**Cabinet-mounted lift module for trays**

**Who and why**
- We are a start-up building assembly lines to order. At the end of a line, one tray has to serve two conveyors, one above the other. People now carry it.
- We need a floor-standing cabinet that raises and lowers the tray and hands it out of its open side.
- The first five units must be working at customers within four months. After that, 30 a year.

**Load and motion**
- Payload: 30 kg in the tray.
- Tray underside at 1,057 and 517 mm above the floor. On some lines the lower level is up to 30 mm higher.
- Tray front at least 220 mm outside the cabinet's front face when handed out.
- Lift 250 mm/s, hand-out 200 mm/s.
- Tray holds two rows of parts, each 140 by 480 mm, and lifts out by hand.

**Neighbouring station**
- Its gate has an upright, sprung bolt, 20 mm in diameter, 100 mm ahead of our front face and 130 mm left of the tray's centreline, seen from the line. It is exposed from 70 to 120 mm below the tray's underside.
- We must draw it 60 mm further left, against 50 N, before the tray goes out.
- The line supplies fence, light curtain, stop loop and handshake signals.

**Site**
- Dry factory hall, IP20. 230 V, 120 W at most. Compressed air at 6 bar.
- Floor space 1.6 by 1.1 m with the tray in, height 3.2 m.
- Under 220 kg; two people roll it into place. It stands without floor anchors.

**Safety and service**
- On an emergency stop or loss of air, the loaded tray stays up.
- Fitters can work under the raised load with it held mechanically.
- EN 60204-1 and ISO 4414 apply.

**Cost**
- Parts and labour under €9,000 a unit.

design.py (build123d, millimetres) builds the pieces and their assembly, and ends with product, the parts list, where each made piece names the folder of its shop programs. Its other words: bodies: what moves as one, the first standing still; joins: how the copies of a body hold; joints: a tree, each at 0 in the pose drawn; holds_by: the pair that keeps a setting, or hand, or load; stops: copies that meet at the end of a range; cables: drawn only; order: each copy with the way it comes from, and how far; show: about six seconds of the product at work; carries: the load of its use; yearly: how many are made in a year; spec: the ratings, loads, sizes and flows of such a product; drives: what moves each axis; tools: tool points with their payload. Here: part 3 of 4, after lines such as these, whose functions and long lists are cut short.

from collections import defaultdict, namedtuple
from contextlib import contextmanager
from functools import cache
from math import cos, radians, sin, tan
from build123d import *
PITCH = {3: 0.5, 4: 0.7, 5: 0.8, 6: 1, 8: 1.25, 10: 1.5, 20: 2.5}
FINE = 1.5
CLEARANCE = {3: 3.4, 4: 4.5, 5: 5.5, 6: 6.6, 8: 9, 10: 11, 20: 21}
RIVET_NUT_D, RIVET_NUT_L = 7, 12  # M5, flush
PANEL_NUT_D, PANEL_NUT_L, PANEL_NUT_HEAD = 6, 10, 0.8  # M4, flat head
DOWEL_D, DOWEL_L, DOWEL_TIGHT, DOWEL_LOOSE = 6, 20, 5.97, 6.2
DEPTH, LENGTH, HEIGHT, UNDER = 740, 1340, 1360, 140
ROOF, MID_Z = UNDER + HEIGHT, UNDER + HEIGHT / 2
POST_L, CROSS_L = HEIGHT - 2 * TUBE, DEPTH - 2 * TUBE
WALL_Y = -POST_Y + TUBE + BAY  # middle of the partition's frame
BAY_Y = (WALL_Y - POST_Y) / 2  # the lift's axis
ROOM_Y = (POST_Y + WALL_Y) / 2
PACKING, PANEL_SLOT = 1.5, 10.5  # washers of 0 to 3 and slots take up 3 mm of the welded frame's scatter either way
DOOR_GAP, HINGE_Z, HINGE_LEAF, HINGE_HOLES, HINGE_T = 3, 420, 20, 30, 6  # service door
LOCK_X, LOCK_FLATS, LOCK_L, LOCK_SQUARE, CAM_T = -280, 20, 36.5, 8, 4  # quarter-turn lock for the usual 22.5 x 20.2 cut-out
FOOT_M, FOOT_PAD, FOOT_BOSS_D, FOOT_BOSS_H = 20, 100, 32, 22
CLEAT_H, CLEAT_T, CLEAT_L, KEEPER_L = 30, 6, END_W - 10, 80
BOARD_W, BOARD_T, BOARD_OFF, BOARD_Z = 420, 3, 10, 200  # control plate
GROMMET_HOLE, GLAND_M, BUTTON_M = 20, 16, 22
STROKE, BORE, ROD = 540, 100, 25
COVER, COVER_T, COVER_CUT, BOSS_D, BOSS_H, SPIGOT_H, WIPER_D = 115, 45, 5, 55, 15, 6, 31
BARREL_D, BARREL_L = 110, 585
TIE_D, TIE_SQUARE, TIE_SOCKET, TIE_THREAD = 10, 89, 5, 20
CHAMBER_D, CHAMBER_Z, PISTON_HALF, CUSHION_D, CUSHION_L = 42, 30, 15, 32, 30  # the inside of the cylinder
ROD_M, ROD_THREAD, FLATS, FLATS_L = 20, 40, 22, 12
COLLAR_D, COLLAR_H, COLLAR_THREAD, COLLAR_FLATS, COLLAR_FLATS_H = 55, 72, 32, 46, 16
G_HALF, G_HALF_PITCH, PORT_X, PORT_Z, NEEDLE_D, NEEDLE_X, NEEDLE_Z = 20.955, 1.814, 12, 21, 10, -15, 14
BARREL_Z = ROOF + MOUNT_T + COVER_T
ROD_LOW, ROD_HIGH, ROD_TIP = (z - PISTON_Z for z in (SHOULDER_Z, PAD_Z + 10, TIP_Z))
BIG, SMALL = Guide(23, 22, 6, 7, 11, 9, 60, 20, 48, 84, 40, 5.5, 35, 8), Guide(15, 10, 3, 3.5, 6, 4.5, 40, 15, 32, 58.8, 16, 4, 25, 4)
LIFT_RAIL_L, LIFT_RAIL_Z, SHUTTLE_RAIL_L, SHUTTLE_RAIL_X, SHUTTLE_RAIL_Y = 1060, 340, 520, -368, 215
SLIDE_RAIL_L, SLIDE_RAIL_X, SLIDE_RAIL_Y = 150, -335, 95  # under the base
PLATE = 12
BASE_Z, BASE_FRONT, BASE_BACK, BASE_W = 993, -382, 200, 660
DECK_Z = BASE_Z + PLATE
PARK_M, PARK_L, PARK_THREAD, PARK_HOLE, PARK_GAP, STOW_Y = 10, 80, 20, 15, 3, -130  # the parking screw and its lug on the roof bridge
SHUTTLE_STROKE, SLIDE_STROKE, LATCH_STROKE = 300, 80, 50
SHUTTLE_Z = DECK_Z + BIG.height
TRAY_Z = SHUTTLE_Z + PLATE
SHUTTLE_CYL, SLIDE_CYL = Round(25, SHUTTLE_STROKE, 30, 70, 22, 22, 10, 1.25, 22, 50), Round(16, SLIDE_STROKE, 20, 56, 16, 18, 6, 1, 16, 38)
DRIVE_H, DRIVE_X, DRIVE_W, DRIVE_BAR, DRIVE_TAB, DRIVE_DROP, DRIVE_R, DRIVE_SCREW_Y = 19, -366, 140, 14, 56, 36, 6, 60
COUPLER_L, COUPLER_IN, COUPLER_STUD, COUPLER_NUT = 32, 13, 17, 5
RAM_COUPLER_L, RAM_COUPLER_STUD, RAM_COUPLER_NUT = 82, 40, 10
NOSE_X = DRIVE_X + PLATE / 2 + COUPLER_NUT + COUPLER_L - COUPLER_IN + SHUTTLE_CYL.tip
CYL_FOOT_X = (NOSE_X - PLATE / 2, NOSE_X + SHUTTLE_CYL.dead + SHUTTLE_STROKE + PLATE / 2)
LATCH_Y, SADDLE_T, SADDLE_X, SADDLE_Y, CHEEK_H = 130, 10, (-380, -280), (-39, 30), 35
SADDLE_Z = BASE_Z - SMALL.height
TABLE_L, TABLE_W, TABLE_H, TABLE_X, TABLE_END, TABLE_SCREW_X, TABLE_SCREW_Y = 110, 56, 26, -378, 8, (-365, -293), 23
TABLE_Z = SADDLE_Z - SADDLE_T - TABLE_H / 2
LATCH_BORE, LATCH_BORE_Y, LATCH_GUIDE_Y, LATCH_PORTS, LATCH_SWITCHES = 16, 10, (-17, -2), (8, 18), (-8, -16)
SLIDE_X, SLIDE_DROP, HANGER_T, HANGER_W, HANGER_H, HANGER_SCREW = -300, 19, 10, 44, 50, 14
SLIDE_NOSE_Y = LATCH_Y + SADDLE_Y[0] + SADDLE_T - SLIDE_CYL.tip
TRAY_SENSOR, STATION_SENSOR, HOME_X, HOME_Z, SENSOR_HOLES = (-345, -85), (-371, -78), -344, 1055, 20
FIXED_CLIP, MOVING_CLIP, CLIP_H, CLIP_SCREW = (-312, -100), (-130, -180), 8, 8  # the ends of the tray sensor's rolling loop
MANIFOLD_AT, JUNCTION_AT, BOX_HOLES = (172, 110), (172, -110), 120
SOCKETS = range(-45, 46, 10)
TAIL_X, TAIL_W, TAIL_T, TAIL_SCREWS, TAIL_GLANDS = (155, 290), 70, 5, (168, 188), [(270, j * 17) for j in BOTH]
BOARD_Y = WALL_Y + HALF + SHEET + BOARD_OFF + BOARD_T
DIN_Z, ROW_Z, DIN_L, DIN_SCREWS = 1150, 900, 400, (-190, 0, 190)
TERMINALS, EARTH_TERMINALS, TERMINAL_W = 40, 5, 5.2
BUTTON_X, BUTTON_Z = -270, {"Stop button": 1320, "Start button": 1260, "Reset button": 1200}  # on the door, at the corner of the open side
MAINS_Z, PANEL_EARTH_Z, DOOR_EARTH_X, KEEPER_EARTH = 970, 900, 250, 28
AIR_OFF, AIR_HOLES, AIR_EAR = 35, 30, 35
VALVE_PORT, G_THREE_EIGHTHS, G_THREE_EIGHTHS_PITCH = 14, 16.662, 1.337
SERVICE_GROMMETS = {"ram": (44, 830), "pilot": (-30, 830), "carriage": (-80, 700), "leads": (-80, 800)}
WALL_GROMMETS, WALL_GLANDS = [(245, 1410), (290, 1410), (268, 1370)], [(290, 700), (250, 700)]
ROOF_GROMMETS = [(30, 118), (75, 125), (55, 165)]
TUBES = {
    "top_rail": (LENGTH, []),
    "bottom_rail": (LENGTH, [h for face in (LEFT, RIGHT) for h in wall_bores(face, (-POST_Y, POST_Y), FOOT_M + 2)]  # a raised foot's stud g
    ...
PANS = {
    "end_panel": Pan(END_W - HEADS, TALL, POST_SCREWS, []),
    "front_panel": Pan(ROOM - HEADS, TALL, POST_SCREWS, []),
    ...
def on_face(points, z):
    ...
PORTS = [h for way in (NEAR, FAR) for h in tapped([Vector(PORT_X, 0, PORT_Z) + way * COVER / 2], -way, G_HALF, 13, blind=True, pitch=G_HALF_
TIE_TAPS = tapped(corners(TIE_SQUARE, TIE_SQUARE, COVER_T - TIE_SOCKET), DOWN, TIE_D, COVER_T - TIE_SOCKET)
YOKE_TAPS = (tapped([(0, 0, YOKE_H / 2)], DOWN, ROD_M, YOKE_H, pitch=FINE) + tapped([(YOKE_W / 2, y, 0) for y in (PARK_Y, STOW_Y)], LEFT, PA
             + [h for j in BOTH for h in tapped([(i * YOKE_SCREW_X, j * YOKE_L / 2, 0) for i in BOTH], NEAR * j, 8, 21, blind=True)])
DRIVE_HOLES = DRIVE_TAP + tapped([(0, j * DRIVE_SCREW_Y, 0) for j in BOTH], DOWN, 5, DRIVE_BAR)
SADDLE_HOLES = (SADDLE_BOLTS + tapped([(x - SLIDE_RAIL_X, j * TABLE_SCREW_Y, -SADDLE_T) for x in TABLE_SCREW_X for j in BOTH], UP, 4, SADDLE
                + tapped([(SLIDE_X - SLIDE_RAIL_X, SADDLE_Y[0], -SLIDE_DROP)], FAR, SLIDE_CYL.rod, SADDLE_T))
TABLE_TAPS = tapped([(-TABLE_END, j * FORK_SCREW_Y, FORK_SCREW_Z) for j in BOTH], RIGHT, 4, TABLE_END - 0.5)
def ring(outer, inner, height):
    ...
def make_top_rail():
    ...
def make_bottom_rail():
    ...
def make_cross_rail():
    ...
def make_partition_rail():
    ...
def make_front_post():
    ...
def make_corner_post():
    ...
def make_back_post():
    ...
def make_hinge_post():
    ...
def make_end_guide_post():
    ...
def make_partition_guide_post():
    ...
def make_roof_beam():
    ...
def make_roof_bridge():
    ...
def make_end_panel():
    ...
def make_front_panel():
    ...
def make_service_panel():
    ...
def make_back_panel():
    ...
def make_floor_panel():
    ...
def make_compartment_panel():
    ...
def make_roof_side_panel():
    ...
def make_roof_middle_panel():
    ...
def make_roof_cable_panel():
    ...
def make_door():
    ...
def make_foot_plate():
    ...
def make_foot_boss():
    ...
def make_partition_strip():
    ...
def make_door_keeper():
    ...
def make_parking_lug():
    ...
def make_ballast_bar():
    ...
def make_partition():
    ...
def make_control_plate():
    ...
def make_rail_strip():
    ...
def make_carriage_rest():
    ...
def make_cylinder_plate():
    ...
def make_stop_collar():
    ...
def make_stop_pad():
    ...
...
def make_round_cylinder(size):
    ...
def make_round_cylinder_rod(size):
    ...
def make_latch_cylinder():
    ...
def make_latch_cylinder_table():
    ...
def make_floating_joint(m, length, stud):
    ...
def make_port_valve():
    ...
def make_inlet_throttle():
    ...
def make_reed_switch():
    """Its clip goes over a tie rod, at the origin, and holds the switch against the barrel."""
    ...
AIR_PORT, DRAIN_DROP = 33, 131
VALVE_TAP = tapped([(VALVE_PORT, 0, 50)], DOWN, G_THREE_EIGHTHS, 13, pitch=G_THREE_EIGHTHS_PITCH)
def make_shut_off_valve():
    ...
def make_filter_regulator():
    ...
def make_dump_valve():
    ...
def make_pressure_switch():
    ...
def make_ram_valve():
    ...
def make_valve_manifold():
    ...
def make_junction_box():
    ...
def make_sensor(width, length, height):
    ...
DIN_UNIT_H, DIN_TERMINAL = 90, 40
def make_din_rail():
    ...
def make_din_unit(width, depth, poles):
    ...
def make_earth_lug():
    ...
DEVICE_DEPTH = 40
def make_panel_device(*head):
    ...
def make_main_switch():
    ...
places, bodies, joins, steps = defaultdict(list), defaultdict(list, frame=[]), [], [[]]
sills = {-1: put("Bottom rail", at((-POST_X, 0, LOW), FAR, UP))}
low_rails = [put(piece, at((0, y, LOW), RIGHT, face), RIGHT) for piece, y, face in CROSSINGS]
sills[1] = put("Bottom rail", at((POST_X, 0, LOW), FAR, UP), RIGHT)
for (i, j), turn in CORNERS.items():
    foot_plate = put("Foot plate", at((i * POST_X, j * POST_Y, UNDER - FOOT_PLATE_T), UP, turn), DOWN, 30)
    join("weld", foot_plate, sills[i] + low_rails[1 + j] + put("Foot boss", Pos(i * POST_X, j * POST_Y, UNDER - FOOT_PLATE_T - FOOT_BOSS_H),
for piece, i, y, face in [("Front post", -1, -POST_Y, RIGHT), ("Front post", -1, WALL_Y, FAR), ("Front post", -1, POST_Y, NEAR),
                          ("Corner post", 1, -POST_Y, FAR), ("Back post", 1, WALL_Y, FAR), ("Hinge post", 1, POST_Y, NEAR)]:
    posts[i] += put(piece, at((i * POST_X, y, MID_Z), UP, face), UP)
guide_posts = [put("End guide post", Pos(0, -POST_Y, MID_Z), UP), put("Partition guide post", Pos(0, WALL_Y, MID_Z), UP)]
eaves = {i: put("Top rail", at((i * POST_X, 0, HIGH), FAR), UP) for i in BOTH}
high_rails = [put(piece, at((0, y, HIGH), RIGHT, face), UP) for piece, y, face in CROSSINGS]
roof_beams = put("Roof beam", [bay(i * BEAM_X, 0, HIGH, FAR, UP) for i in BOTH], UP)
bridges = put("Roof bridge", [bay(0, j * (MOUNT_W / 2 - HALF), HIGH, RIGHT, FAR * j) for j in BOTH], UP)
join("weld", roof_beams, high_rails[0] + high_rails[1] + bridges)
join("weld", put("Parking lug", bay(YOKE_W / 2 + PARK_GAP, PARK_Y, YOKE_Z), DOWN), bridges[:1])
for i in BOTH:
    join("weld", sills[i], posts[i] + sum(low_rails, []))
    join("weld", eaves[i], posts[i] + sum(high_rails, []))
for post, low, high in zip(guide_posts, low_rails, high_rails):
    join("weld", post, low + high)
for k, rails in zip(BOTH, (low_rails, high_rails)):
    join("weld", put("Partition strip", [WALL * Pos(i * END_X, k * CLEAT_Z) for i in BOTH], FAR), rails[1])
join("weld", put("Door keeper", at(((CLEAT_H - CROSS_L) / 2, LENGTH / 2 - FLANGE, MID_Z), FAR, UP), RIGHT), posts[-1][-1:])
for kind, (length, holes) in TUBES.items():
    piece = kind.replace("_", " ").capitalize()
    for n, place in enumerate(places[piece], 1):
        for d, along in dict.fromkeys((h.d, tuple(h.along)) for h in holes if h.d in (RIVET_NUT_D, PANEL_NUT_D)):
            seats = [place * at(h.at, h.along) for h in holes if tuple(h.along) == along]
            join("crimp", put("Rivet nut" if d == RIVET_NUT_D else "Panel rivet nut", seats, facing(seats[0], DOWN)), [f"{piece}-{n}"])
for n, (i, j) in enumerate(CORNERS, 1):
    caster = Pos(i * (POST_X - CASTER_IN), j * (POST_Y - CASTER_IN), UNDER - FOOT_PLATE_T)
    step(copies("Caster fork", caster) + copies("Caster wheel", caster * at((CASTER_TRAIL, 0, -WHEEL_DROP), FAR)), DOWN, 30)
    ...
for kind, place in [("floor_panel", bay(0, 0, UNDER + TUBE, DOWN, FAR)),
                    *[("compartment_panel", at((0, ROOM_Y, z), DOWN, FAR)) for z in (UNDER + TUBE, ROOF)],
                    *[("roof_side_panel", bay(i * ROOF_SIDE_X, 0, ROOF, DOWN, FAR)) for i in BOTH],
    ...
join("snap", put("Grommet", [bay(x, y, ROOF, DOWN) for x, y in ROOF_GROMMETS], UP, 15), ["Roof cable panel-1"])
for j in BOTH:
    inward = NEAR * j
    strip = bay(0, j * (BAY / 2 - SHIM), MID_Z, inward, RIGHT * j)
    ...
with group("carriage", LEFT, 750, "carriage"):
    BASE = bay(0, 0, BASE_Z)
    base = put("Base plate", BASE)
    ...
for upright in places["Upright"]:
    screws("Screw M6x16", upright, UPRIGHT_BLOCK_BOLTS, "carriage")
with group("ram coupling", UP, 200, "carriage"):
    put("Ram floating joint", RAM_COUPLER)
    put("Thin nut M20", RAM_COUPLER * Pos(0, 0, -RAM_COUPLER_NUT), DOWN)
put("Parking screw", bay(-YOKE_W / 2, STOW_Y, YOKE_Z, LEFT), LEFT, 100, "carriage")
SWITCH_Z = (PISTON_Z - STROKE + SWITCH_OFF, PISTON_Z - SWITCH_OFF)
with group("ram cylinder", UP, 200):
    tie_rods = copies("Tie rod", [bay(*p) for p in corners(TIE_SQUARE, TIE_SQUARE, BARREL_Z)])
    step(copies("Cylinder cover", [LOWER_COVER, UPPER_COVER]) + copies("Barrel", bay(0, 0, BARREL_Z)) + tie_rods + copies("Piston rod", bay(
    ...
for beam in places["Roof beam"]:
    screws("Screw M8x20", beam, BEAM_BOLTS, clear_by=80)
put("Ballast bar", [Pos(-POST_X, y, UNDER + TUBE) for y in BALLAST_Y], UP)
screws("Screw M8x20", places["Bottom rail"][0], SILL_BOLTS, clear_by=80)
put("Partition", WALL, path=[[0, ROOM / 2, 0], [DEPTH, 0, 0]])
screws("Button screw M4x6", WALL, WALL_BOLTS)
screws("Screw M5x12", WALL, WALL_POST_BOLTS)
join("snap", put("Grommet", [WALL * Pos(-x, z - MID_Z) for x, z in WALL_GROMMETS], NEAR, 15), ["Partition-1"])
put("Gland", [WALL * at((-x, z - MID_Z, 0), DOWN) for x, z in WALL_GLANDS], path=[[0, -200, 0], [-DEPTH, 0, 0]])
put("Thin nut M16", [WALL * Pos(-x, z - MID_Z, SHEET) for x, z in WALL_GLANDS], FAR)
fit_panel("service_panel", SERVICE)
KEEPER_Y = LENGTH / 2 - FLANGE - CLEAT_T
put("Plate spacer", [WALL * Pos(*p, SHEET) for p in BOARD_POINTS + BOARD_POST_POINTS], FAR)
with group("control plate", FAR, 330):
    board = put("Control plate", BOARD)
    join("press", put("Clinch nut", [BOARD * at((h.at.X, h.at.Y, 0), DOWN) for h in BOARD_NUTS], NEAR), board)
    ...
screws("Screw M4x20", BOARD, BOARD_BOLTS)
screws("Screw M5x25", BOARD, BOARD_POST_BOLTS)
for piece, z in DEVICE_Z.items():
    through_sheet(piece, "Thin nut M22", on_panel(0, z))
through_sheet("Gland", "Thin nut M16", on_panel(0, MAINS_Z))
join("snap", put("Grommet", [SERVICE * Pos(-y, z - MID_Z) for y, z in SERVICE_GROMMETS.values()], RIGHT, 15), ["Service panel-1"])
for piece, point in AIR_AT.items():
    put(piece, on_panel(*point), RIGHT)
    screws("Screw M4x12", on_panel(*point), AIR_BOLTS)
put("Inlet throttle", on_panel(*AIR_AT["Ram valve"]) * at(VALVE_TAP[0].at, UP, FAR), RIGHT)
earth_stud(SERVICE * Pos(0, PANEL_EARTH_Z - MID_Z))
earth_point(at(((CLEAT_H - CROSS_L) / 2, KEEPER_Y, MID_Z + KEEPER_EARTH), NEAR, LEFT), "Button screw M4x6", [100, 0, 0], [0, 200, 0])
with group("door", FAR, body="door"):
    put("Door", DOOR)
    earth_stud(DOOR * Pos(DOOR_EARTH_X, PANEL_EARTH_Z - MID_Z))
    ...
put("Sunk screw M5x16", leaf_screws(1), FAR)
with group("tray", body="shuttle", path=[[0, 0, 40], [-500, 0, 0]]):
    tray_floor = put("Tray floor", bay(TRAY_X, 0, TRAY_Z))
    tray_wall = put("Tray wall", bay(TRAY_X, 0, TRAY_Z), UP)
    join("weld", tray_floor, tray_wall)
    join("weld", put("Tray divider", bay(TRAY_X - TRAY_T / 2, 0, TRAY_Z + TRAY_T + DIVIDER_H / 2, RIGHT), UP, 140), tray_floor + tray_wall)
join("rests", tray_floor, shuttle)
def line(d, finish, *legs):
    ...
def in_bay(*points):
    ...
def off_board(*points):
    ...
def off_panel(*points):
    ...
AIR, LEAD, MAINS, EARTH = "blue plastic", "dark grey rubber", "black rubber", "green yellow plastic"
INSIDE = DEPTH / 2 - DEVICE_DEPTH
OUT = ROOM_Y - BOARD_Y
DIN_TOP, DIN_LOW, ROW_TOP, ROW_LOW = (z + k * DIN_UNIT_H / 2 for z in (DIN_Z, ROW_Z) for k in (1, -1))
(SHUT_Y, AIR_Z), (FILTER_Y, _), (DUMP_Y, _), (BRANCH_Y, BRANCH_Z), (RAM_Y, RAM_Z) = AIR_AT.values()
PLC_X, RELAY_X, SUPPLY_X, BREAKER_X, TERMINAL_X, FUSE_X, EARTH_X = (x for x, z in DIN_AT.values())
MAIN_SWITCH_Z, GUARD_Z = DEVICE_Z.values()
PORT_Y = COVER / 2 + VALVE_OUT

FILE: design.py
BOX_Z, BOX_FRONT, BOX_BACK = DECK_Z + 14, MANIFOLD_AT[0] - 28, MANIFOLD_AT[0] + 30
CLIP_Z = DECK_Z + CLIP_H


def terminal(n):
    return TERMINAL_X + (n - (TERMINALS + 1) / 2) * TERMINAL_W


def earth_terminal(n):
    return EARTH_X + (n - (EARTH_TERMINALS + 1) / 2) * TERMINAL_W


def to_roof(n, y, shift=0):
    """From the compartment through a grommet of the partition to one of the roof."""
    (x, z), (roof_x, roof_y) = WALL_GROMMETS[n], ROOF_GROMMETS[n]
    return [(x + shift, y, z), (x + shift, WALL_Y - 70, z), *in_bay((roof_x + shift, roof_y, z))]


def ram_line(d, n, grommet, start, *end):
    """From the ram valve in through the service panel, and on to the roof."""
    y, z = SERVICE_GROMMETS[grommet]
    return line(d, AIR, ("frame", *off_panel(*start, (y, start[-1][1], z)), (WALL_GROMMETS[n][0], ROOM_Y + y, z), *to_roof(n, ROOM_Y + y), *in_bay(*end)))


def hanging_loop(d, finish, n, start, end_y):
    """From the compartment down in a loop, and up through the carriage's bracket."""
    (x, z), (tail_x, tail_y) = WALL_GLANDS[n], TAIL_GLANDS[1 - n]
    return line(d, finish, ("frame", *start, (x, start[-1][1], z), (x, WALL_Y - 60, z), (x, WALL_Y - 60, z - 70)),
                ("carriage", *in_bay((tail_x, tail_y, BASE_Z - 90), (tail_x, tail_y, DECK_Z + 80), (tail_x, end_y, DECK_Z + 80), (tail_x, end_y, BOX_Z), (BOX_BACK, end_y, BOX_Z))))


def jumper(d, finish, x0, z0, level, x1, z1, out=DIN_TERMINAL):
    return line(d, finish, ("frame", *off_board((x0, out, z0), (x0, out, level), (x1, out, level), (x1, out, z1))))


def drop(d, finish, x0, x1, out=DIN_TERMINAL):
    """From a unit on the upper DIN rail down to a terminal."""
    return line(d, finish, ("frame", *off_board((x0, out, DIN_LOW), (x0, out, DIN_LOW - 30), (x1, out, ROW_TOP + 30), (x1, out, ROW_TOP))))


def button_lead(d, button, n, x):
    """Tied along the door, then in a loop beside the hinges, and over to the top of a unit."""
    z, y, level = BUTTON_Z[button], LENGTH / 2 - DEVICE_DEPTH, DIN_TOP + 50 + 15 * n
    hang = y - 20 - 8 * n
    return line(d, LEAD, ("door", (BUTTON_X, y, z), (BUTTON_X, hang, z), (DOOR_EARTH_X - 30, hang, z), (DOOR_EARTH_X - 30, hang, 1100)),
                ("frame", (305, hang, 1100), (305, hang, level), (x, hang - 40, level), *off_board((x, DIN_TERMINAL, level), (x, DIN_TERMINAL, DIN_TOP))))


def coil_lead(y, out, z, i, k, n):
    """From an air unit in through the service panel to terminal n; i and k place it in the grommet."""
    lane, level, clear_by = SERVICE_GROMMETS["leads"][0] + i * 2.2, SERVICE_GROMMETS["leads"][1] + k * 2.2, out + 28 + 8 * k
    return line(4, LEAD, ("frame", *off_panel((y, out, z), (y, clear_by, z), (lane, clear_by, level)), (terminal(n), ROOM_Y + lane, level), (terminal(n), ROOM_Y + lane, ROW_LOW)))


def switch_core(side, z, n):
    """One of a reed switch's two cores: from terminal n through partition and roof, and up behind the barrel."""
    shift = 2.2 * (n - 2.5)
    level, (x, y), z = 1335 - shift, ROOF_GROMMETS[2], z + side * (2 * abs(shift) - 10)
    skin = BARREL_D / 2 + 1.5
    climb = [(x + shift, y, z), (x + shift, 100, z), (36, 92, z)] if side > 0 else [(x + shift, y, 1600), (shift + 35, skin, 1950), (shift + 35, skin, z)]
    return line(2, LEAD, ("frame", *off_board((terminal(n), 30, ROW_TOP), (terminal(n), 30, level), (WALL_GROMMETS[2][0] + shift, 30, level)),
                          *to_roof(2, BOARD_Y + 30, shift), *in_bay(*climb, (side * 23.4, skin, z), (side * skin, 23.4, z), (side * skin, 40 - TIE_SQUARE / 2, z))))


def deck_line(d, finish, y, *points, then=()):
    """From the manifold or the junction box forward, under the shuttle."""
    legs = [(body, *in_bay(*rest)) for body, *rest in then]
    return line(d, finish, ("carriage", *in_bay((BOX_FRONT, y, BOX_Z), *points)), *legs)


def under_base(y, *points, then=()):
    """A lead that goes down through the rear window at once, clear of the rolling loop."""
    return deck_line(3, LEAD, y, (80, y, BOX_Z), (40, y, SADDLE_Z), *points, then=then)


def earth_lead(n, level, *points, then=()):
    """From the lower point of earth terminal n, which takes no other lead."""
    return line(3, EARTH, ("frame", *off_board((earth_terminal(n), 20, ROW_LOW), (earth_terminal(n), 20, level)), *points), *then)


VALVE_Y, SOCKET_Y = MANIFOLD_AT[1], JUNCTION_AT[1]
HOME_IN, _, STATION_IN, SLIDE_OUT_IN, SLIDE_HOME_IN, LATCH_OUT_IN, LATCH_BACK_IN, TRAY_IN, SHUTTLE_OUT_IN, SHUTTLE_BACK_IN = (SOCKET_Y + y for y in SOCKETS)
SHUTTLE_PORT_Y, SLIDE_PORT_X, SLIDE_Z = SHUTTLE_CYL.d / 2 + PORT_OUT, SLIDE_X + SLIDE_CYL.d / 2 + PORT_OUT, SADDLE_Z - SLIDE_DROP
LUG_Z, KEEPER_X = PANEL_EARTH_Z - 20, (CLEAT_H - CROSS_L) / 2
air_lines = [
    line(10, AIR, ("frame", *off_panel((SHUT_Y + 75, AIR_OFF, UNDER), (SHUT_Y + 75, AIR_OFF, AIR_Z), (SHUT_Y + AIR_PORT, AIR_OFF, AIR_Z)))),  # the shop's air
    line(6, AIR, ("frame", *off_panel((FILTER_Y, AIR_OFF, AIR_Z - DRAIN_DROP), (FILTER_Y, AIR_OFF, UNDER)))),  # the bowl's drain hose
    *[line(10, AIR, ("frame", *off_panel((a - AIR_PORT, AIR_OFF, AIR_Z), (b + AIR_PORT, AIR_OFF, AIR_Z)))) for a, b in ((SHUT_Y, FILTER_Y), (FILTER_Y, DUMP_Y))],
    line(10, AIR, ("frame", *off_panel((DUMP_Y - AIR_PORT, AIR_OFF, AIR_Z), (DUMP_Y - 75, AIR_OFF, AIR_Z), (BRANCH_Y - 75, AIR_OFF, BRANCH_Z), (BRANCH_Y - AIR_PORT, AIR_OFF, BRANCH_Z)))),
    line(10, AIR, ("frame", *off_panel((BRANCH_Y + AIR_PORT, AIR_OFF, BRANCH_Z), (RAM_Y, AIR_OFF, BRANCH_Z), (RAM_Y, AIR_OFF, RAM_Z - AIR_PORT)))),
    ram_line(4, 0, "pilot", [(RAM_Y - VALVE_PORT, 62, RAM_Z), (RAM_Y - VALVE_PORT, 90, RAM_Z)],
             (*ROOF_GROMMETS[0], BARREL_Z + 25), (-PORT_X, PORT_Y, BARREL_Z + 25), (-PORT_X, PORT_Y, BARREL_Z - PORT_Z + PILOT_OUT)),
    ram_line(10, 1, "ram", [(RAM_Y + VALVE_PORT, 50 + VALVE_OUT, RAM_Z + VALVE_ARM)],
             (*ROOF_GROMMETS[1], BARREL_Z - PORT_Z), (40, PORT_Y, BARREL_Z - PORT_Z), (VALVE_ARM - PORT_X, PORT_Y, BARREL_Z - PORT_Z)),
    hanging_loop(8, AIR, 0, off_panel((BRANCH_Y, AIR_OFF, BRANCH_Z + AIR_PORT), (BRANCH_Y, AIR_OFF, WALL_GLANDS[0][1])), VALVE_Y),
    *[deck_line(4, AIR, VALVE_Y + dy, (x, VALVE_Y + dy, BOX_Z), (x, SHUTTLE_PORT_Y, DECK_Z + DRIVE_H))
      for dy, x in ((-32, CYL_FOOT_X[1] - PLATE / 2 - PORT_IN), (-20, NOSE_X + PORT_IN))],
    *[deck_line(4, AIR, VALVE_Y + dy, (x, VALVE_Y + dy, BOX_Z), (x - 40, VALVE_Y + dy, SLIDE_Z), (x - 90, y, SLIDE_Z), (SLIDE_PORT_X, y, SLIDE_Z))
      for dy, x, y in ((-6, 60, SLIDE_NOSE_Y - SLIDE_CYL.dead - SLIDE_STROKE + PORT_IN), (6, 30, SLIDE_NOSE_Y - PORT_IN))],
    *[deck_line(4, AIR, VALVE_Y + dy, (0, VALVE_Y + dy, BOX_Z), (-40, VALVE_Y + dy, TABLE_Z), (-90, VALVE_Y + dy + 60, TABLE_Z), (-120, VALVE_Y + dy + 60, TABLE_Z),
                then=[("front slide", (TABLE_X + TABLE_L + 25, LATCH_Y + y, TABLE_Z), (TABLE_X + TABLE_L + 10, LATCH_Y + y, TABLE_Z))]) for dy, y in zip((20, 32), LATCH_PORTS)],
]
leads = [
    line(8, MAINS, ("frame", *off_board((DEPTH / 2 + 60, OUT, MAINS_Z), (298, OUT, MAINS_Z), (298, OUT, MAIN_SWITCH_Z - 5), (INSIDE, OUT, MAIN_SWITCH_Z - 5)))),
    line(3, EARTH, ("frame", *off_board((INSIDE, OUT, MAINS_Z), (earth_terminal(5), OUT, MAINS_Z), (earth_terminal(5), 20, MAINS_Z), (earth_terminal(5), 20, ROW_TOP)))),
    drop(3, EARTH, SUPPLY_X + 19, earth_terminal(1), 20),
    earth_lead(2, 835, *off_board((KEEPER_X + 60, 20, 835)), (KEEPER_X, KEEPER_Y - 60, 900), (KEEPER_X, KEEPER_Y - 3, 900), (KEEPER_X, KEEPER_Y - 3, MID_Z + KEEPER_EARTH + 20)),
    earth_lead(3, 825, (earth_terminal(3), 580, 825), (300, 610, 760), (300, 610, 660),  # hangs in a loop beside the hinges
               then=[("door", (DOOR_EARTH_X, 620, 660), (DOOR_EARTH_X, 620, 720), (DOOR_EARTH_X, LENGTH / 2 - 4.5, 820), (DOOR_EARTH_X, LENGTH / 2 - 4.5, LUG_Z))]),
    earth_lead(4, 835, (200, ROOM_Y, 835), (DEPTH / 2 - 4.5, ROOM_Y, 835), (DEPTH / 2 - 4.5, ROOM_Y, LUG_Z)),
    line(6, MAINS, ("frame", *off_board((INSIDE, OUT, MAIN_SWITCH_Z + 5), (BREAKER_X, OUT, MAIN_SWITCH_Z + 5), (BREAKER_X, DIN_TERMINAL, MAIN_SWITCH_Z + 5), (BREAKER_X, DIN_TERMINAL, DIN_LOW)))),
    jumper(5, MAINS, BREAKER_X, DIN_TOP, DIN_TOP + 25, SUPPLY_X, DIN_TOP),
    drop(3, LEAD, SUPPLY_X - 6, FUSE_X),  # 24 V
    drop(3, LEAD, SUPPLY_X - 19, terminal(40)),  # 0 V
    jumper(6, LEAD, FUSE_X, ROW_LOW, ROW_LOW - 25, terminal(30), ROW_LOW),
    drop(6, LEAD, RELAY_X, terminal(27)),
    drop(9, LEAD, PLC_X - 40, terminal(10)),  # inputs
    drop(9, LEAD, PLC_X + 30, terminal(21)),  # outputs and supply
    button_lead(5, "Stop button", 2, RELAY_X + 6),
    button_lead(4, "Reset button", 1, RELAY_X - 6),
    button_lead(4, "Start button", 0, PLC_X),
    line(5, LEAD, ("frame", *off_board((INSIDE, OUT + 4, GUARD_Z), (RELAY_X, OUT + 4, GUARD_Z), (RELAY_X, 15, GUARD_Z), (RELAY_X, 15, DIN_TOP)))),  # curtain and the line's stop loop
    line(5, LEAD, ("frame", *off_board((INSIDE, OUT - 4, GUARD_Z), (230, OUT - 4, GUARD_Z), (terminal(15), OUT - 4, 1020), (terminal(15), DIN_TERMINAL, 1000), (terminal(15), DIN_TERMINAL, ROW_TOP)))),  # handshake
    coil_lead(RAM_Y + 65, 45, RAM_Z, 1, 1, 18),
    coil_lead(RAM_Y - 65, 45, RAM_Z, 1, -1, 17),
    coil_lead(DUMP_Y, 95, AIR_Z, -1, 1, 16),
    coil_lead(BRANCH_Y, 95, BRANCH_Z, -1, -1, 13),
    *[switch_core(1, SWITCH_Z[0], n) for n in (3, 4)],
    *[switch_core(-1, SWITCH_Z[1], n) for n in (1, 2)],
    hanging_loop(9, LEAD, 1, off_board((terminal(8), DIN_TERMINAL, ROW_LOW), (terminal(8), DIN_TERMINAL, WALL_GLANDS[1][1])), SOCKET_Y),  # 18 x 0.25 mm2, for steady flexing
    line(6, LEAD, ("carriage", *in_bay((JUNCTION_AT[0], SOCKET_Y + 30, DECK_Z + 30), (JUNCTION_AT[0], SOCKET_Y + 30, DECK_Z + 100), (MANIFOLD_AT[0], VALVE_Y, DECK_Z + 100), (MANIFOLD_AT[0], VALVE_Y, DECK_Z + 56)))),

    *[deck_line(3, LEAD, y, (x, y, BOX_Z), (x, -SHUTTLE_CYL.d / 2 - 5, DECK_Z + DRIVE_H)) for x, y in ((NOSE_X + 35 + SHUTTLE_STROKE, SHUTTLE_BACK_IN), (NOSE_X + 35, SHUTTLE_OUT_IN))],
    *[under_base(socket, (x, socket, SADDLE_Z), (x, y, SLIDE_Z), (SLIDE_X - SLIDE_CYL.d / 2 - 5, y, SLIDE_Z))
      for socket, x, y in ((SLIDE_HOME_IN, -330, SLIDE_NOSE_Y - 100), (SLIDE_OUT_IN, -336, SLIDE_NOSE_Y - 35))],
    *[under_base(socket, *on_face([(x - 60, socket), (x - 60, 20), (x, 70), (x, turn), (-140, turn)], SADDLE_Z),
                 then=[("front slide", (TABLE_X + TABLE_L + 25, LATCH_Y + y, TABLE_Z), (TABLE_X + TABLE_L + 6, LATCH_Y + y, TABLE_Z))])
      for socket, x, turn, y in zip((LATCH_BACK_IN, LATCH_OUT_IN), (-102, -110), (172, 164), LATCH_SWITCHES)],
    under_base(STATION_IN, (STATION_SENSOR[0], STATION_IN, SADDLE_Z), (STATION_SENSOR[0], STATION_SENSOR[1] - 23, SADDLE_Z)),
    deck_line(3, LEAD, TRAY_IN, (110, TRAY_IN, BOX_Z), *on_face([(60, TRAY_IN), (0, -75), (-332, -75), (-332, FIXED_CLIP[1]), (MOVING_CLIP[0] + 10, FIXED_CLIP[1])], CLIP_Z),
              then=[("shuttle", *on_face([(MOVING_CLIP[0] + 10, MOVING_CLIP[1]), (-315, MOVING_CLIP[1]), (-315, -42), (TRAY_SENSOR[0], -42)], SHUTTLE_Z - CLIP_H),
                     (TRAY_SENSOR[0], -42, TRAY_Z + 4), (TRAY_SENSOR[0], TRAY_SENSOR[1] + 15, TRAY_Z + 4))]),
    deck_line(3, LEAD, HOME_IN, (120, HOME_IN, BOX_Z), (120, -184, BOX_Z), (212, -184, BOX_Z), (212, -150, DECK_Z + 32), (212, 304, DECK_Z + 32),
              (150, 304, DECK_Z + 4), (-250, 304, DECK_Z + 4), (-290, 300, HOME_Z - 4), (HOME_X + 15, 300, HOME_Z - 4)),
]


def placed(name, piece):
    return [place * piece for place in places[name]]


if __name__ == "__main__":
    assembly = Compound(children=[
        *placed("Bottom rail", make_bottom_rail()),  # Bottom rail
        *placed("Cross rail", make_cross_rail()),  # Cross rail
        *placed("Partition rail", make_partition_rail()),  # Partition rail
        *placed("Foot plate", make_foot_plate()),  # Foot plate
        *placed("Foot boss", make_foot_boss()),  # Foot boss
        *placed("Front post", make_front_post()),  # Front post
        *placed("Corner post", make_corner_post()),  # Corner post
        *placed("Back post", make_back_post()),  # Back post
        *placed("Hinge post", make_hinge_post()),  # Hinge post
        *placed("End guide post", make_end_guide_post()),  # End guide post
        *placed("Partition guide post", make_partition_guide_post()),  # Partition guide post
        *placed("Top rail", make_top_rail()),  # Top rail
        *placed("Roof beam", make_roof_beam()),  # Roof beam
        *placed("Roof bridge", make_roof_bridge()),  # Roof bridge
        *placed("Parking lug", make_parking_lug()),  # Parking lug
        *placed("Partition strip", make_partition_strip()),  # Partition strip
        *placed("Door keeper", make_door_keeper()),  # Door keeper
        *placed("Panel rivet nut", make_panel_rivet_nut()),  # Panel rivet nut
        *placed("Rivet nut", make_rivet_nut()),  # Rivet nut
        *placed("Caster fork", make_caster_fork()),  # Caster fork
        *placed("Caster wheel", make_caster_wheel()),  # Caster wheel
        *placed("Screw M6x10", make_cap_screw(6, 10)),  # Screw M6x10
        *placed("Levelling foot", make_levelling_foot()),  # Levelling foot
        *placed("Foot nut", make_nut(FOOT_M, 30, 18)),  # Foot nut
        *placed("Packing washer", ring(12, CLEARANCE[4], PACKING)),  # Packing washer
        *placed("Floor panel", make_floor_panel()),  # Floor panel
        *placed("Flange screw M4x16", make_flange_screw()),  # Flange screw M4x16
        *placed("Compartment panel", make_compartment_panel()),  # Compartment panel
        *placed("Roof side panel", make_roof_side_panel()),  # Roof side panel
        *placed("Roof middle panel", make_roof_middle_panel()),  # Roof middle panel
        *placed("Roof cable panel", make_roof_cable_panel()),  # Roof cable panel
        *placed("End panel", make_end_panel()),  # End panel
        *placed("Front panel", make_front_panel()),  # Front panel
        *placed("Back panel", make_back_panel()),  # Back panel
        *placed("Grommet", make_grommet()),  # Grommet
        *placed("Ballast bar", make_ballast_bar()),  # Ballast bar
        *placed("Strip shim", make_strip_shim()),  # Strip shim
        *placed("Rail strip", make_rail_strip()),  # Rail strip
        *placed("Washer screw M5x20", make_washer_screw()),  # Washer screw M5x20
        *placed("Screw M5x20", make_cap_screw(5, 20)),  # Screw M5x20
        *placed("Lift rail", make_rail(BIG, LIFT_RAIL_L)),  # Lift rail
        *placed("Screw M6x25", make_cap_screw(6, 25)),  # Screw M6x25
        *placed("Ball block", make_rail_block(BIG)),  # Ball block
        *placed("Carriage rest", make_carriage_rest()),  # Carriage rest
        *placed("Screw M6x20", make_cap_screw(6, 20)),  # Screw M6x20
        *placed("Base plate", make_base_plate()),  # Base plate
        *placed("Shuttle rail", make_rail(BIG, SHUTTLE_RAIL_L)),  # Shuttle rail
        *placed("Shuttle cylinder", make_round_cylinder(SHUTTLE_CYL)),  # Shuttle cylinder
        *placed("Shuttle cylinder rod", make_round_cylinder_rod(SHUTTLE_CYL)),  # Shuttle cylinder rod
        *placed("Cylinder foot", make_cylinder_foot()),  # Cylinder foot
        *placed("Thin nut M22", make_nut(22, 27, 6)),  # Thin nut M22
        *placed("Thin nut M10", make_nut(10, 16, 5)),  # Thin nut M10
        *placed("Shuttle floating joint", make_floating_joint(SHUTTLE_CYL.rod, COUPLER_L, COUPLER_STUD)),  # Shuttle floating joint
        *placed("Drive bracket", make_drive_bracket()),  # Drive bracket
        *placed("Screw M5x16", make_cap_screw(5, 16)),  # Screw M5x16
        *placed("Slide rail", make_rail(SMALL, SLIDE_RAIL_L)),  # Slide rail
        *placed("Screw M3x10", make_cap_screw(3, 10)),  # Screw M3x10
        *placed("Slide block", make_rail_block(SMALL)),  # Slide block
        *placed("Slide cylinder", make_round_cylinder(SLIDE_CYL)),  # Slide cylinder
        *placed("Slide cylinder rod", make_round_cylinder_rod(SLIDE_CYL)),  # Slide cylinder rod
        *placed("Cylinder hanger", make_cylinder_hanger()),  # Cylinder hanger
        *placed("Thin nut M16", make_nut(16, 24, 8)),  # Thin nut M16
        *placed("Thin nut M6", make_nut(6, 10, 3)),  # Thin nut M6
        *placed("Saddle", make_saddle()),  # Saddle
        *placed("Screw M4x20", make_cap_screw(4, 20)),  # Screw M4x20
        *placed("Latch cylinder", make_latch_cylinder()),  # Latch cylinder
        *placed("Latch cylinder table", make_latch_cylinder_table()),  # Latch cylinder table
        *placed("Screw M4x30", make_cap_screw(4, 30)),  # Screw M4x30
        *placed("Screw M4x25", make_cap_screw(4, 25)),  # Screw M4x25
        *placed("Latch fork", make_latch_fork()),  # Latch fork
        *placed("Latch head", make_latch_head()),  # Latch head
        *placed("Station sensor", make_sensor(22, 46, 26)),  # Station sensor
        *placed("Screw M3x30", make_cap_screw(3, 30)),  # Screw M3x30
        *placed("Cable clip", make_cable_clip()),  # Cable clip
        *placed("Shuttle plate", make_shuttle_plate()),  # Shuttle plate
        *placed("Dowel", make_dowel()),  # Dowel
        *placed("Locator", make_locator()),  # Locator
        *placed("End guide", make_end_guide()),  # End guide
        *placed("Button screw M4x6", make_button_screw(6)),  # Button screw M4x6
        *placed("Tray sensor", make_sensor(18, 30, 8)),  # Tray sensor
        *placed("Screw M6x12", make_cap_screw(6, 12)),  # Screw M6x12
        *placed("Valve manifold", make_valve_manifold()),  # Valve manifold
        *placed("Screw M4x12", make_cap_screw(4, 12)),  # Screw M4x12
        *placed("Junction box", make_junction_box()),  # Junction box
        *placed("Cable bracket", make_cable_bracket()),  # Cable bracket
        *placed("Gland", make_gland()),  # Gland
        *placed("Near side plate", make_near_side_plate()),  # Near side plate
        *placed("Spacer block", make_spacer_block()),  # Spacer block
        *placed("Upright", make_upright()),  # Upright
        *placed("Screw M8x100", make_cap_screw(8, 100)),  # Screw M8x100
        *placed("Yoke beam", make_yoke_beam()),  # Yoke beam
        *placed("Screw M8x30", make_cap_screw(8, 30)),  # Screw M8x30
        *placed("Far side plate", make_far_side_plate()),  # Far side plate
        *placed("Sensor shelf", make_sensor_shelf()),  # Sensor shelf
        *placed("Home sensor", make_sensor(18, 30, 8)),  # Home sensor
        *placed("Screw M6x16", make_cap_screw(6, 16)),  # Screw M6x16
        *placed("Ram floating joint", make_floating_joint(ROD_M, RAM_COUPLER_L, RAM_COUPLER_STUD)),  # Ram floating joint
        *placed("Thin nut M20", make_nut(20, 30, 10)),  # Thin nut M20
        *placed("Parking screw", make_parking_screw()),  # Parking screw
        *placed("Cylinder cover", make_cylinder_cover()),  # Cylinder cover
        *placed("Barrel", make_barrel()),  # Barrel
        *placed("Piston rod", make_piston_rod()),  # Piston rod
        *placed("Tie rod", make_tie_rod()),  # Tie rod
        *placed("Reed switch", make_reed_switch()),  # Reed switch
        *placed("Port valve", make_port_valve()),  # Port valve
        *placed("Bleed valve", make_bleed_valve()),  # Bleed valve
        *placed("Breather", make_breather()),  # Breather
        *placed("Cylinder plate", make_cylinder_plate()),  # Cylinder plate
        *placed("Screw M10x40", make_cap_screw(10, 40)),  # Screw M10x40
        *placed("Guard flange", make_guard_flange()),  # Guard flange
        *placed("Guard tube", make_guard_tube()),  # Guard tube
        *placed("Screw M10x25", make_cap_screw(10, 25)),  # Screw M10x25
        *placed("Stop collar", make_stop_collar()),  # Stop collar
        *placed("Stop pad", make_stop_pad()),  # Stop pad
        *placed("Rod nut", make_nut(ROD_M, 30, 18)),  # Rod nut
        *placed("Screw M8x20", make_cap_screw(8, 20)),  # Screw M8x20
        *placed("Partition", make_partition()),  # Partition
        *placed("Screw M5x12", make_cap_screw(5, 12)),  # Screw M5x12
        *placed("Service panel", make_service_panel()),  # Service panel
        *placed("Plate spacer", ring(10, CLEARANCE[5], BOARD_OFF)),  # Plate spacer
        *placed("Control plate", make_control_plate()),  # Control plate
        *placed("Clinch nut", make_clinch_nut()),  # Clinch nut
        *placed("DIN rail", make_din_rail()),  # DIN rail
        *placed("Button screw M4x8", make_button_screw(8)),  # Button screw M4x8
        *placed("Terminal row", make_din_unit(TERMINALS * TERMINAL_W, 52, TERMINALS)),  # Terminal row
        *placed("Fuse row", make_din_unit(24, 72, 3)),  # Fuse row
        *placed("Earth row", make_din_unit(EARTH_TERMINALS * TERMINAL_W, 52, EARTH_TERMINALS)),  # Earth row
        *placed("Controller", make_din_unit(150, 83, 20)),  # Controller
        *placed("Safety relay", make_din_unit(22.5, 100, 3)),  # Safety relay
        *placed("Power supply", make_din_unit(50, 105, 4)),  # Power supply
        *placed("Breaker", make_din_unit(36, 72, 2)),  # Breaker
        *placed("Shut-off valve", make_shut_off_valve()),  # Shut-off valve
        *placed("Filter regulator", make_filter_regulator()),  # Filter regulator
        *placed("Dump valve", make_dump_valve()),  # Dump valve
        *placed("Pressure switch", make_pressure_switch()),  # Pressure switch
        *placed("Ram valve", make_ram_valve()),  # Ram valve
        *placed("Inlet throttle", make_inlet_throttle()),  # Inlet throttle
        *placed("Earth lug", make_earth_lug()),  # Earth lug
        *placed("Toothed washer", ring(8, 4.3, 0.5)),  # Toothed washer
        *placed("Screw M5x25", make_cap_screw(5, 25)),  # Screw M5x25
        *placed("Stop button", make_panel_device((30, 0), (30, 10), (20, 10), (20, 18), (40, 18), (40, 26), (28, 32))),  # Stop button
        *placed("Start button", make_panel_device((30, 0), (30, 10), (23, 10), (23, 13))),  # Start button
        *placed("Reset button", make_panel_device((30, 0), (30, 10), (23, 10), (23, 13))),  # Reset button
        *placed("Main switch", make_main_switch()),  # Main switch
        *placed("Guard socket", make_panel_device((28, 0), (28, 4), (23, 4), (23, 18))),  # Guard socket
        *placed("Nut M4", make_nut(4, 7, 3.2)),  # Nut M4
        *placed("Door", make_door()),  # Door
        *placed("Hinge door leaf", make_hinge_leaf(-1)),  # Hinge door leaf
        *placed("Hinge frame leaf", make_hinge_leaf(1)),  # Hinge frame leaf
        *placed("Sunk screw M5x16", make_sunk_screw()),  # Sunk screw M5x16
        *placed("Nut M5", make_nut(5, 8, 4.7)),  # Nut M5
        *placed("Lock housing", make_lock_housing()),  # Lock housing
        *placed("Lock spindle", make_lock_spindle()),  # Lock spindle
        *placed("Lock cam", make_lock_cam()),  # Lock cam
        *placed("Tray floor", make_tray_floor()),  # Tray floor
        *placed("Tray wall", make_tray_wall()),  # Tray wall
        *placed("Tray divider", make_tray_divider()),  # Tray divider
    ])


# ---------------------------------------------------------------- Product
def male(d, pitch, z0, z1):
    return [{"male": True, "d": d, "pitch": pitch, "from": [0, 0, z0], "to": [0, 0, z1]}]


def female(d, pitch, z0, z1):
    return [{**male(d, pitch, z0, z1)[0], "male": False}]


def threads_of(holes):
    return [{"male": False, "d": h.d, "pitch": h.pitch, "from": list(h.at), "to": list(h.at + h.along * h.depth)} for h in holes]


def made(material, finish, *names, **more):
    return {name: {"folder": name.lower().replace(" ", "_"), "material": material, "finish": finish, **more} for name in names}


def bought(what, material, finish, grams, **more):
    return {"bought": what, "material": material, "finish": finish, "grams": grams, **more}


def round_cylinder(name, size, grams, nuts):
    what = f"double-acting air cylinder ISO 6432, {size.bore} x {size.stroke}, 10 bar, with air cushions, meter-in and meter-out fittings and two 24 V end switches"
    tail = -size.dead - size.stroke
    mounts = male(size.nose, FINE, 0, size.nose_l) + male(size.nose, FINE, tail, tail - size.nose_l)
    return {name: bought(what, "stainless steel", "stainless steel", grams[0], threads=mounts[:nuts]),
            name + " rod": bought(what, "steel", "chrome", grams[1], threads=male(size.rod, size.pitch, size.tip - size.thread_l, size.tip))}


def panel_device(what, finish, grams):
    return bought(what, "PA6", finish, grams, threads=male(BUTTON_M, FINE, 0, -12))


STEEL, ALLOY, SHEET_ALLOY, GREY, RED = "mild steel S235", "aluminium 6061-T6", "aluminium 5052-H32", "#9a9fb6 paint", "#8f3a3e paint"
CASTER, HINGE, LOCK = "swivel caster, 80 mm polyurethane wheel, 100 kg", "screw-on hinge 50 x 60, 180 degrees", "quarter-turn cam lock, triangular key"
LATCH = f"ball-guided air cylinder (slide table) {LATCH_BORE} x {LATCH_STROKE}, 7 bar, 18 N m of yaw, with meter-in and meter-out fittings and two 24 V end switches"
RAM = (f"through-rod tie-rod air cylinder ISO 15552, {BORE} x {BARREL_L - 2 * (SPIGOT_H + PISTON_HALF)}, 10 bar, breakaway under 0.4 bar, with magnet, bumpers, "
       f"{CUSHION_L} mm air cushions with captive needles, two ports in each cover and one long rod thread")
LIFT_AT = [0, BAY_Y, ROOF]

product = {
    "name": "Cabinet-mounted linear lift module",
    "yearly": 30,
    "pieces": {
        **made(STEEL, GREY, *(kind.replace("_", " ").capitalize() for kind in TUBES), "Foot plate", "Foot boss", "Door keeper", "Parking lug", "Ballast bar"),
        **made(STEEL, RED, "Partition strip"),  # coated with the frame, then painted over to match the partition
        **made(SHEET_ALLOY, GREY, *(kind.replace("_", " ").capitalize() for kind in PANS)),
        **made(SHEET_ALLOY, RED, "Partition"),
        **made(SHEET_ALLOY, "aluminium", "Control plate", "Cable bracket", "End guide"),
        **made(ALLOY, "#96502a paint", "Rail strip"),
        **made(ALLOY, "#3238c0 paint", "Cylinder plate"),
        **made(ALLOY, "aluminium", "Upright", "Spacer block", "Cylinder foot", "Cylinder hanger", "Carriage rest", "Guard flange", "Guard tube"),
        **made(ALLOY, "aluminium", "Yoke beam", threads=threads_of(YOKE_TAPS)),
        **made("free-cutting steel 11SMnPb30", "zinc steel", "Stop collar", threads=female(ROD_M, FINE, COLLAR_H - COLLAR_THREAD, COLLAR_H)),
        **made("rubber NBR", "black rubber", "Stop pad"),
        **made(ALLOY, "#45479c paint", "Near side plate", "Far side plate"),
        **made(ALLOY, "#d8b884 paint", "Base plate"),
        **made(ALLOY, "#d8d8d8 paint", "Shuttle plate"),
        **made(ALLOY, "#d4d000 paint", "Locator"),
        **made(ALLOY, "#8fdcc8 paint", "Drive bracket", threads=threads_of(DRIVE_HOLES)),
        **made(ALLOY, "#4f8a2a paint", "Saddle", threads=threads_of(h for h in SADDLE_HOLES if h.pitch)),
        **made("steel C45", "zinc steel", "Latch fork"),
        **made(ALLOY, "#28d4d0 paint", "Latch head"),
        **made(ALLOY, "#98a0d0 paint", "Sensor shelf"),
        **made("PP", "#c472a4 plastic", "Tray floor", "Tray wall"),
        **made("PP", "#18b822 plastic", "Tray divider"),
        **{name: {"bought": name.replace("Screw", "ISO4762")} for name in places if name.startswith("Screw")},
        **{name: {"bought": name.replace("Button screw", "ISO7380")} for name in places if name.startswith("Button screw")},
        "Panel rivet nut": bought("knurled blind rivet nut M4, flat head", "steel", "zinc steel", 1.4, threads=female(4, PITCH[4], 4, PANEL_NUT_L)),
        "Clinch nut": {"bought": "CLINCH M4"},
        "Flange screw M4x16": bought("button screw with serrated flange ISO 7380-2, M4 x 16", "steel", "zinc steel", 2.1, threads=male(4, PITCH[4], 0, -16)),
        "Washer screw M5x20": bought("socket cap screw with captive washer ISO 10644, M5 x 20", "steel", "zinc steel", 5, threads=male(5, PITCH[5], 0, -19)),
        "Parking screw": bought(f"star knob screw M{PARK_M} x {PARK_L}", "steel", "red plastic", 70, threads=male(PARK_M, PITCH[PARK_M], 0, -PARK_L)),
        "Packing washer": bought(f"self-adhesive peelable shim washer 12 x 4.5 x {PACKING}", "aluminium", "aluminium", 0.4),
        "Strip shim": bought("slotted shim pack 30 x 30 x 1", "stainless steel", "stainless steel", 6),
        "Cable clip": bought("screw-down cable clip for 3 mm", "PA6", "black plastic", 1),
        "Sunk screw M5x16": {"bought": "ISO10642 M5x16"},
        "Nut M4": {"bought": "ISO4032 M4"},
        "Toothed washer": bought("toothed lock washer DIN 6797 M4", "spring steel", "zinc steel", 0.14),
        "Rivet nut": bought("knurled blind rivet nut M5, small countersunk head", "steel", "zinc steel", 1.7, threads=female(5, PITCH[5], 4, RIVET_NUT_L)),
        "Nut M5": {"bought": "ISO4032 M5"},
        "Foot nut": {"bought": "ISO4032 M20", "finish": "blackened steel"},
        "Rod nut": {"bought": "ISO4032 M20x1.5", "finish": "blackened steel"},
        "Thin nut M6": {"bought": "ISO4035 M6"},
        "Thin nut M10": {"bought": "ISO4035 M10x1.25"},
        "Thin nut M16": {"bought": "ISO4035 M16x1.5"},
        "Thin nut M20": {"bought": "ISO4035 M20x1.5"},
        "Thin nut M22": bought("mounting nut M22 x 1.5, 27 across flats", "steel", "zinc steel", 12, threads=female(BUTTON_M, FINE, 0, 6)),
        "Dowel": {"bought": f"ISO2338 {DOWEL_D}x{DOWEL_L}"},
        "Plate spacer": bought("spacer sleeve 10 x 5.5 x 10", "steel", "zinc steel", 4),
        "Cylinder cover": bought(RAM, "aluminium", "#0a1c2e paint", 1550, threads=threads_of(PORTS + TIE_TAPS)),
        "Barrel": bought(RAM, "aluminium", "aluminium", 2600),
        "Tie rod": bought(RAM, "steel", "zinc steel", 390, threads=male(TIE_D, PITCH[TIE_D], -TIE_THREAD, 5) + male(TIE_D, PITCH[TIE_D], BARREL_L - 5, BARREL_L + TIE_THREAD)),
        "Piston rod": bought(RAM, "steel", "chrome", 5900, threads=male(ROD_M, FINE, ROD_LOW - ROD_THREAD, ROD_LOW) + male(ROD_M, FINE, ROD_HIGH, ROD_TIP)),
        "Port valve": bought("banjo meter-out and pilot check valve G1/2, 10 mm push-in, 4 mm pilot port, 10 bar", "brass", "nickel", 130, threads=male(G_HALF, G_HALF_PITCH, 0, -10)),
        "Bleed valve": bought("push-button residual pressure valve G1/2, 2 mm vent, 10 bar", "steel", "blackened steel", 45, threads=male(G_HALF, G_HALF_PITCH, 0, -10)),
        "Breather": bought("flat breather filter G1/2", "steel", "blackened steel", 25, threads=male(G_HALF, G_HALF_PITCH, 0, -10)),
        "Inlet throttle": bought("banjo one-way throttle G3/8, meters the air to the cylinder, 10 mm push-in, 10 bar", "brass", "nickel", 75, threads=male(G_THREE_EIGHTHS, G_THREE_EIGHTHS_PITCH, 0, -10)),
        "Reed switch": bought("reed switch 24 V 50 mA with tie-rod clip", "PA6", "dark grey plastic", 30),
        "Ram floating joint": bought("floating joint M20 x 1.5, 10 kN, 1 mm of offset", "steel", "blackened steel", 850,
                                     threads=male(ROD_M, FINE, 0, -RAM_COUPLER_STUD) + female(ROD_M, FINE, RAM_COUPLER_L - 1.7 * ROD_M, RAM_COUPLER_L)),
        "Shuttle floating joint": bought("floating joint M10 x 1.25, 2.5 kN", "steel", "#6884b0 paint", 90, threads=male(10, 1.25, 0, -COUPLER_STUD) + female(10, 1.25, COUPLER_L - 17, COUPLER_L)),
        "Grommet": bought("rubber grommet 20 x 12", "rubber EPDM", "black rubber", 2),
        "Gland": {"bought": "GLAND M16"},
        "Levelling foot": bought("levelling foot M20 x 120, 100 mm pad, 15 kN", "steel", "zinc steel", 750, threads=male(FOOT_M, PITCH[FOOT_M], 41, UNDER + 20)),
        "Caster fork": bought(CASTER, "steel", "dark grey paint", 380),
        "Caster wheel": bought(CASTER, "PA6", "black plastic", 150),
        "Hinge frame leaf": bought(HINGE, "zinc", "black paint", 60),
        "Hinge door leaf": bought(HINGE, "zinc", "black paint", 50),
        "Lock housing": bought(LOCK, "zinc", "chrome", 70, threads=male(BUTTON_M, FINE, 0, LOCK_L - 0.2)),
        "Lock spindle": bought(LOCK, "zinc", "chrome", 30, threads=threads_of(CAM_TAP)),
        "Lock cam": bought("flat cam for a quarter-turn lock, 8 mm square", "steel", "zinc steel", 30),
        "Lift rail": bought(f"profile rail HGR25 x {LIFT_RAIL_L}", "steel", "steel", 3400),
        "Shuttle rail": bought(f"profile rail HGR25 x {SHUTTLE_RAIL_L}", "steel", "steel", 1670),
        "Slide rail": bought(f"miniature profile rail MGNR15 x {SLIDE_RAIL_L}", "steel", "steel", 160),
        "Ball block": bought("linear guide ball block HGH25CA", "steel", "steel", 510, threads=threads_of(block_taps(BIG))),
        "Slide block": bought("linear guide ball block MGN15H", "steel", "steel", 92, threads=threads_of(block_taps(SMALL))),
        **round_cylinder("Shuttle cylinder", SHUTTLE_CYL, (340, 240), nuts=2),
        **round_cylinder("Slide cylinder", SLIDE_CYL, (100, 35), nuts=1),
        "Latch cylinder": bought(LATCH, "aluminium", "aluminium", 420),
        "Latch cylinder table": bought(LATCH, "steel", "steel", 200, threads=threads_of(TABLE_TAPS)),
        "Shut-off valve": bought("lockable 3/2 hand shut-off valve G3/8, 10 bar", "aluminium", "#b8b4a4 paint", 300),
        "Filter regulator": bought("filter-regulator G3/8 with gauge, 0.5 to 8.5 bar", "aluminium", "#b8b4a4 paint", 550),
        "Dump valve": bought("soft-start dump valve 3/2 G3/8, 24 V 2 W", "aluminium", "#b8b4a4 paint", 480),
        "Pressure switch": bought("branch module with pressure switch, 24 V, 1 to 10 bar", "aluminium", "#b8b4a4 paint", 280),
        "Ram valve": bought("solenoid valve 5/3 exhaust centre G3/8, 2 x 24 V 3 W", "aluminium", "#d8d4c4 paint", 520, threads=threads_of(VALVE_TAP)),
        "Valve manifold": bought("manifold of three 5/3 closed-centre solenoid valves with manual overrides, 6 x 24 V 1 W", "aluminium", "#d8d4c4 paint", 480),
        "Junction box": bought("sensor junction box, ten M8 sockets and a 7-pole valve outlet, 24 V 2 A", "PA6", "black plastic", 180),
        "Tray sensor": bought("side-looking diffuse photoelectric sensor 30 x 18 x 8, range 30 mm, 24 V 15 mA", "PA6", "black plastic", 15),
        "Home sensor": bought("side-looking inductive sensor 30 x 18 x 8, range 3 mm on steel, 24 V 15 mA", "PA6", "black plastic", 15),
        "Station sensor": bought("photoelectric sensor 46 x 22 x 26, 24 V 30 mA", "PA6", "dark grey plastic", 40),
        "DIN rail": bought(f"DIN rail EN 60715 35 x 7.5 x {DIN_L}", "steel", "zinc steel", 140),
        "Breaker": bought("two-pole circuit breaker C6, 230 V 6 A, with DIN clip", "PA6", "white plastic", 230),
        "Power supply": bought("power supply 230 V to 24 V 5 A, with DIN clip", "aluminium", "aluminium", 550),
        "Safety relay": bought("safety relay for two two-channel inputs, with monitored reset, 24 V 6 A, with DIN clip", "PA6", "yellow plastic", 190),
        "Controller": bought("compact PLC 24 V, 16 inputs, 16 outputs of 0.5 A, with DIN clip", "ABS", "dark grey plastic", 650),
        "Terminal row": bought(f"row of {TERMINALS} spring terminals 2.5 mm2, 24 A, with bridges and DIN clip", "PA6", "grey plastic", 300),
        "Fuse row": bought("row of three fuse terminals 24 V, with 5 x 20 fuses of 2 A, 1 A and 1 A, with DIN clip", "PA6", "black plastic", 50),
        "Earth row": bought(f"row of {EARTH_TERMINALS} protective earth terminals 2.5 mm2, whose DIN clip bonds the rail", "PA6", "green plastic", 50),
        "Earth lug": bought("earth ring terminal M4, 2.5 mm2", "copper", "tin", 2),
        "Stop button": panel_device("emergency stop button 22 mm, 2 NC, 24 V 3 A", "red plastic", 60),
        "Start button": panel_device("green push button 22 mm, 24 V 3 A", "green plastic", 30),
        "Reset button": panel_device("blue push button 22 mm, 24 V 3 A", "blue plastic", 30),
        "Main switch": panel_device("two-pole rotary main switch 22 mm, 230 V 16 A", "red plastic", 90),
        "Guard socket": panel_device("keyed 12-pole panel socket for the line's light curtain, stop loop and handshake, 24 V 2 A", "black plastic", 40),
    },
    "bodies": dict(bodies),
    "joins": joins,
    "joints": [
        {"name": "lift", "type": "slide", "on": "frame", "moves": "carriage", "at": LIFT_AT, "axis": [0, 0, 1], "range": [-STROKE, 0]},
        {"name": "shuttle", "type": "slide", "on": "carriage", "moves": "shuttle", "at": list(NOSE.position), "axis": [-1, 0, 0], "range": [0, SHUTTLE_STROKE]},
        {"name": "front slide", "type": "slide", "on": "carriage", "moves": "front slide", "at": list(SLIDE_NOSE.position), "axis": [0, 1, 0], "range": [0, SLIDE_STROKE]},
        {"name": "latch", "type": "slide", "on": "front slide", "moves": "latch", "at": list(TABLE.position), "axis": [-1, 0, 0], "range": [0, LATCH_STROKE]},
        {"name": "door", "type": "hinge", "on": "frame", "moves": "door", "at": [CROSS_L / 2, LENGTH / 2 + HINGE_T, MID_Z + HINGE_Z], "axis": [0, 0, -1], "range": [0, 180]},
        # The lock's own stop and spring washer keep the cam at either end of its quarter turn.
        {"name": "lock", "type": "hinge", "on": "door", "moves": "lock cam", "at": [LOCK_X, LENGTH / 2, MID_Z], "axis": [0, 1, 0], "range": [0, 90], "holds_by": ["Lock housing-1", "Lock spindle-1"]},
    ],
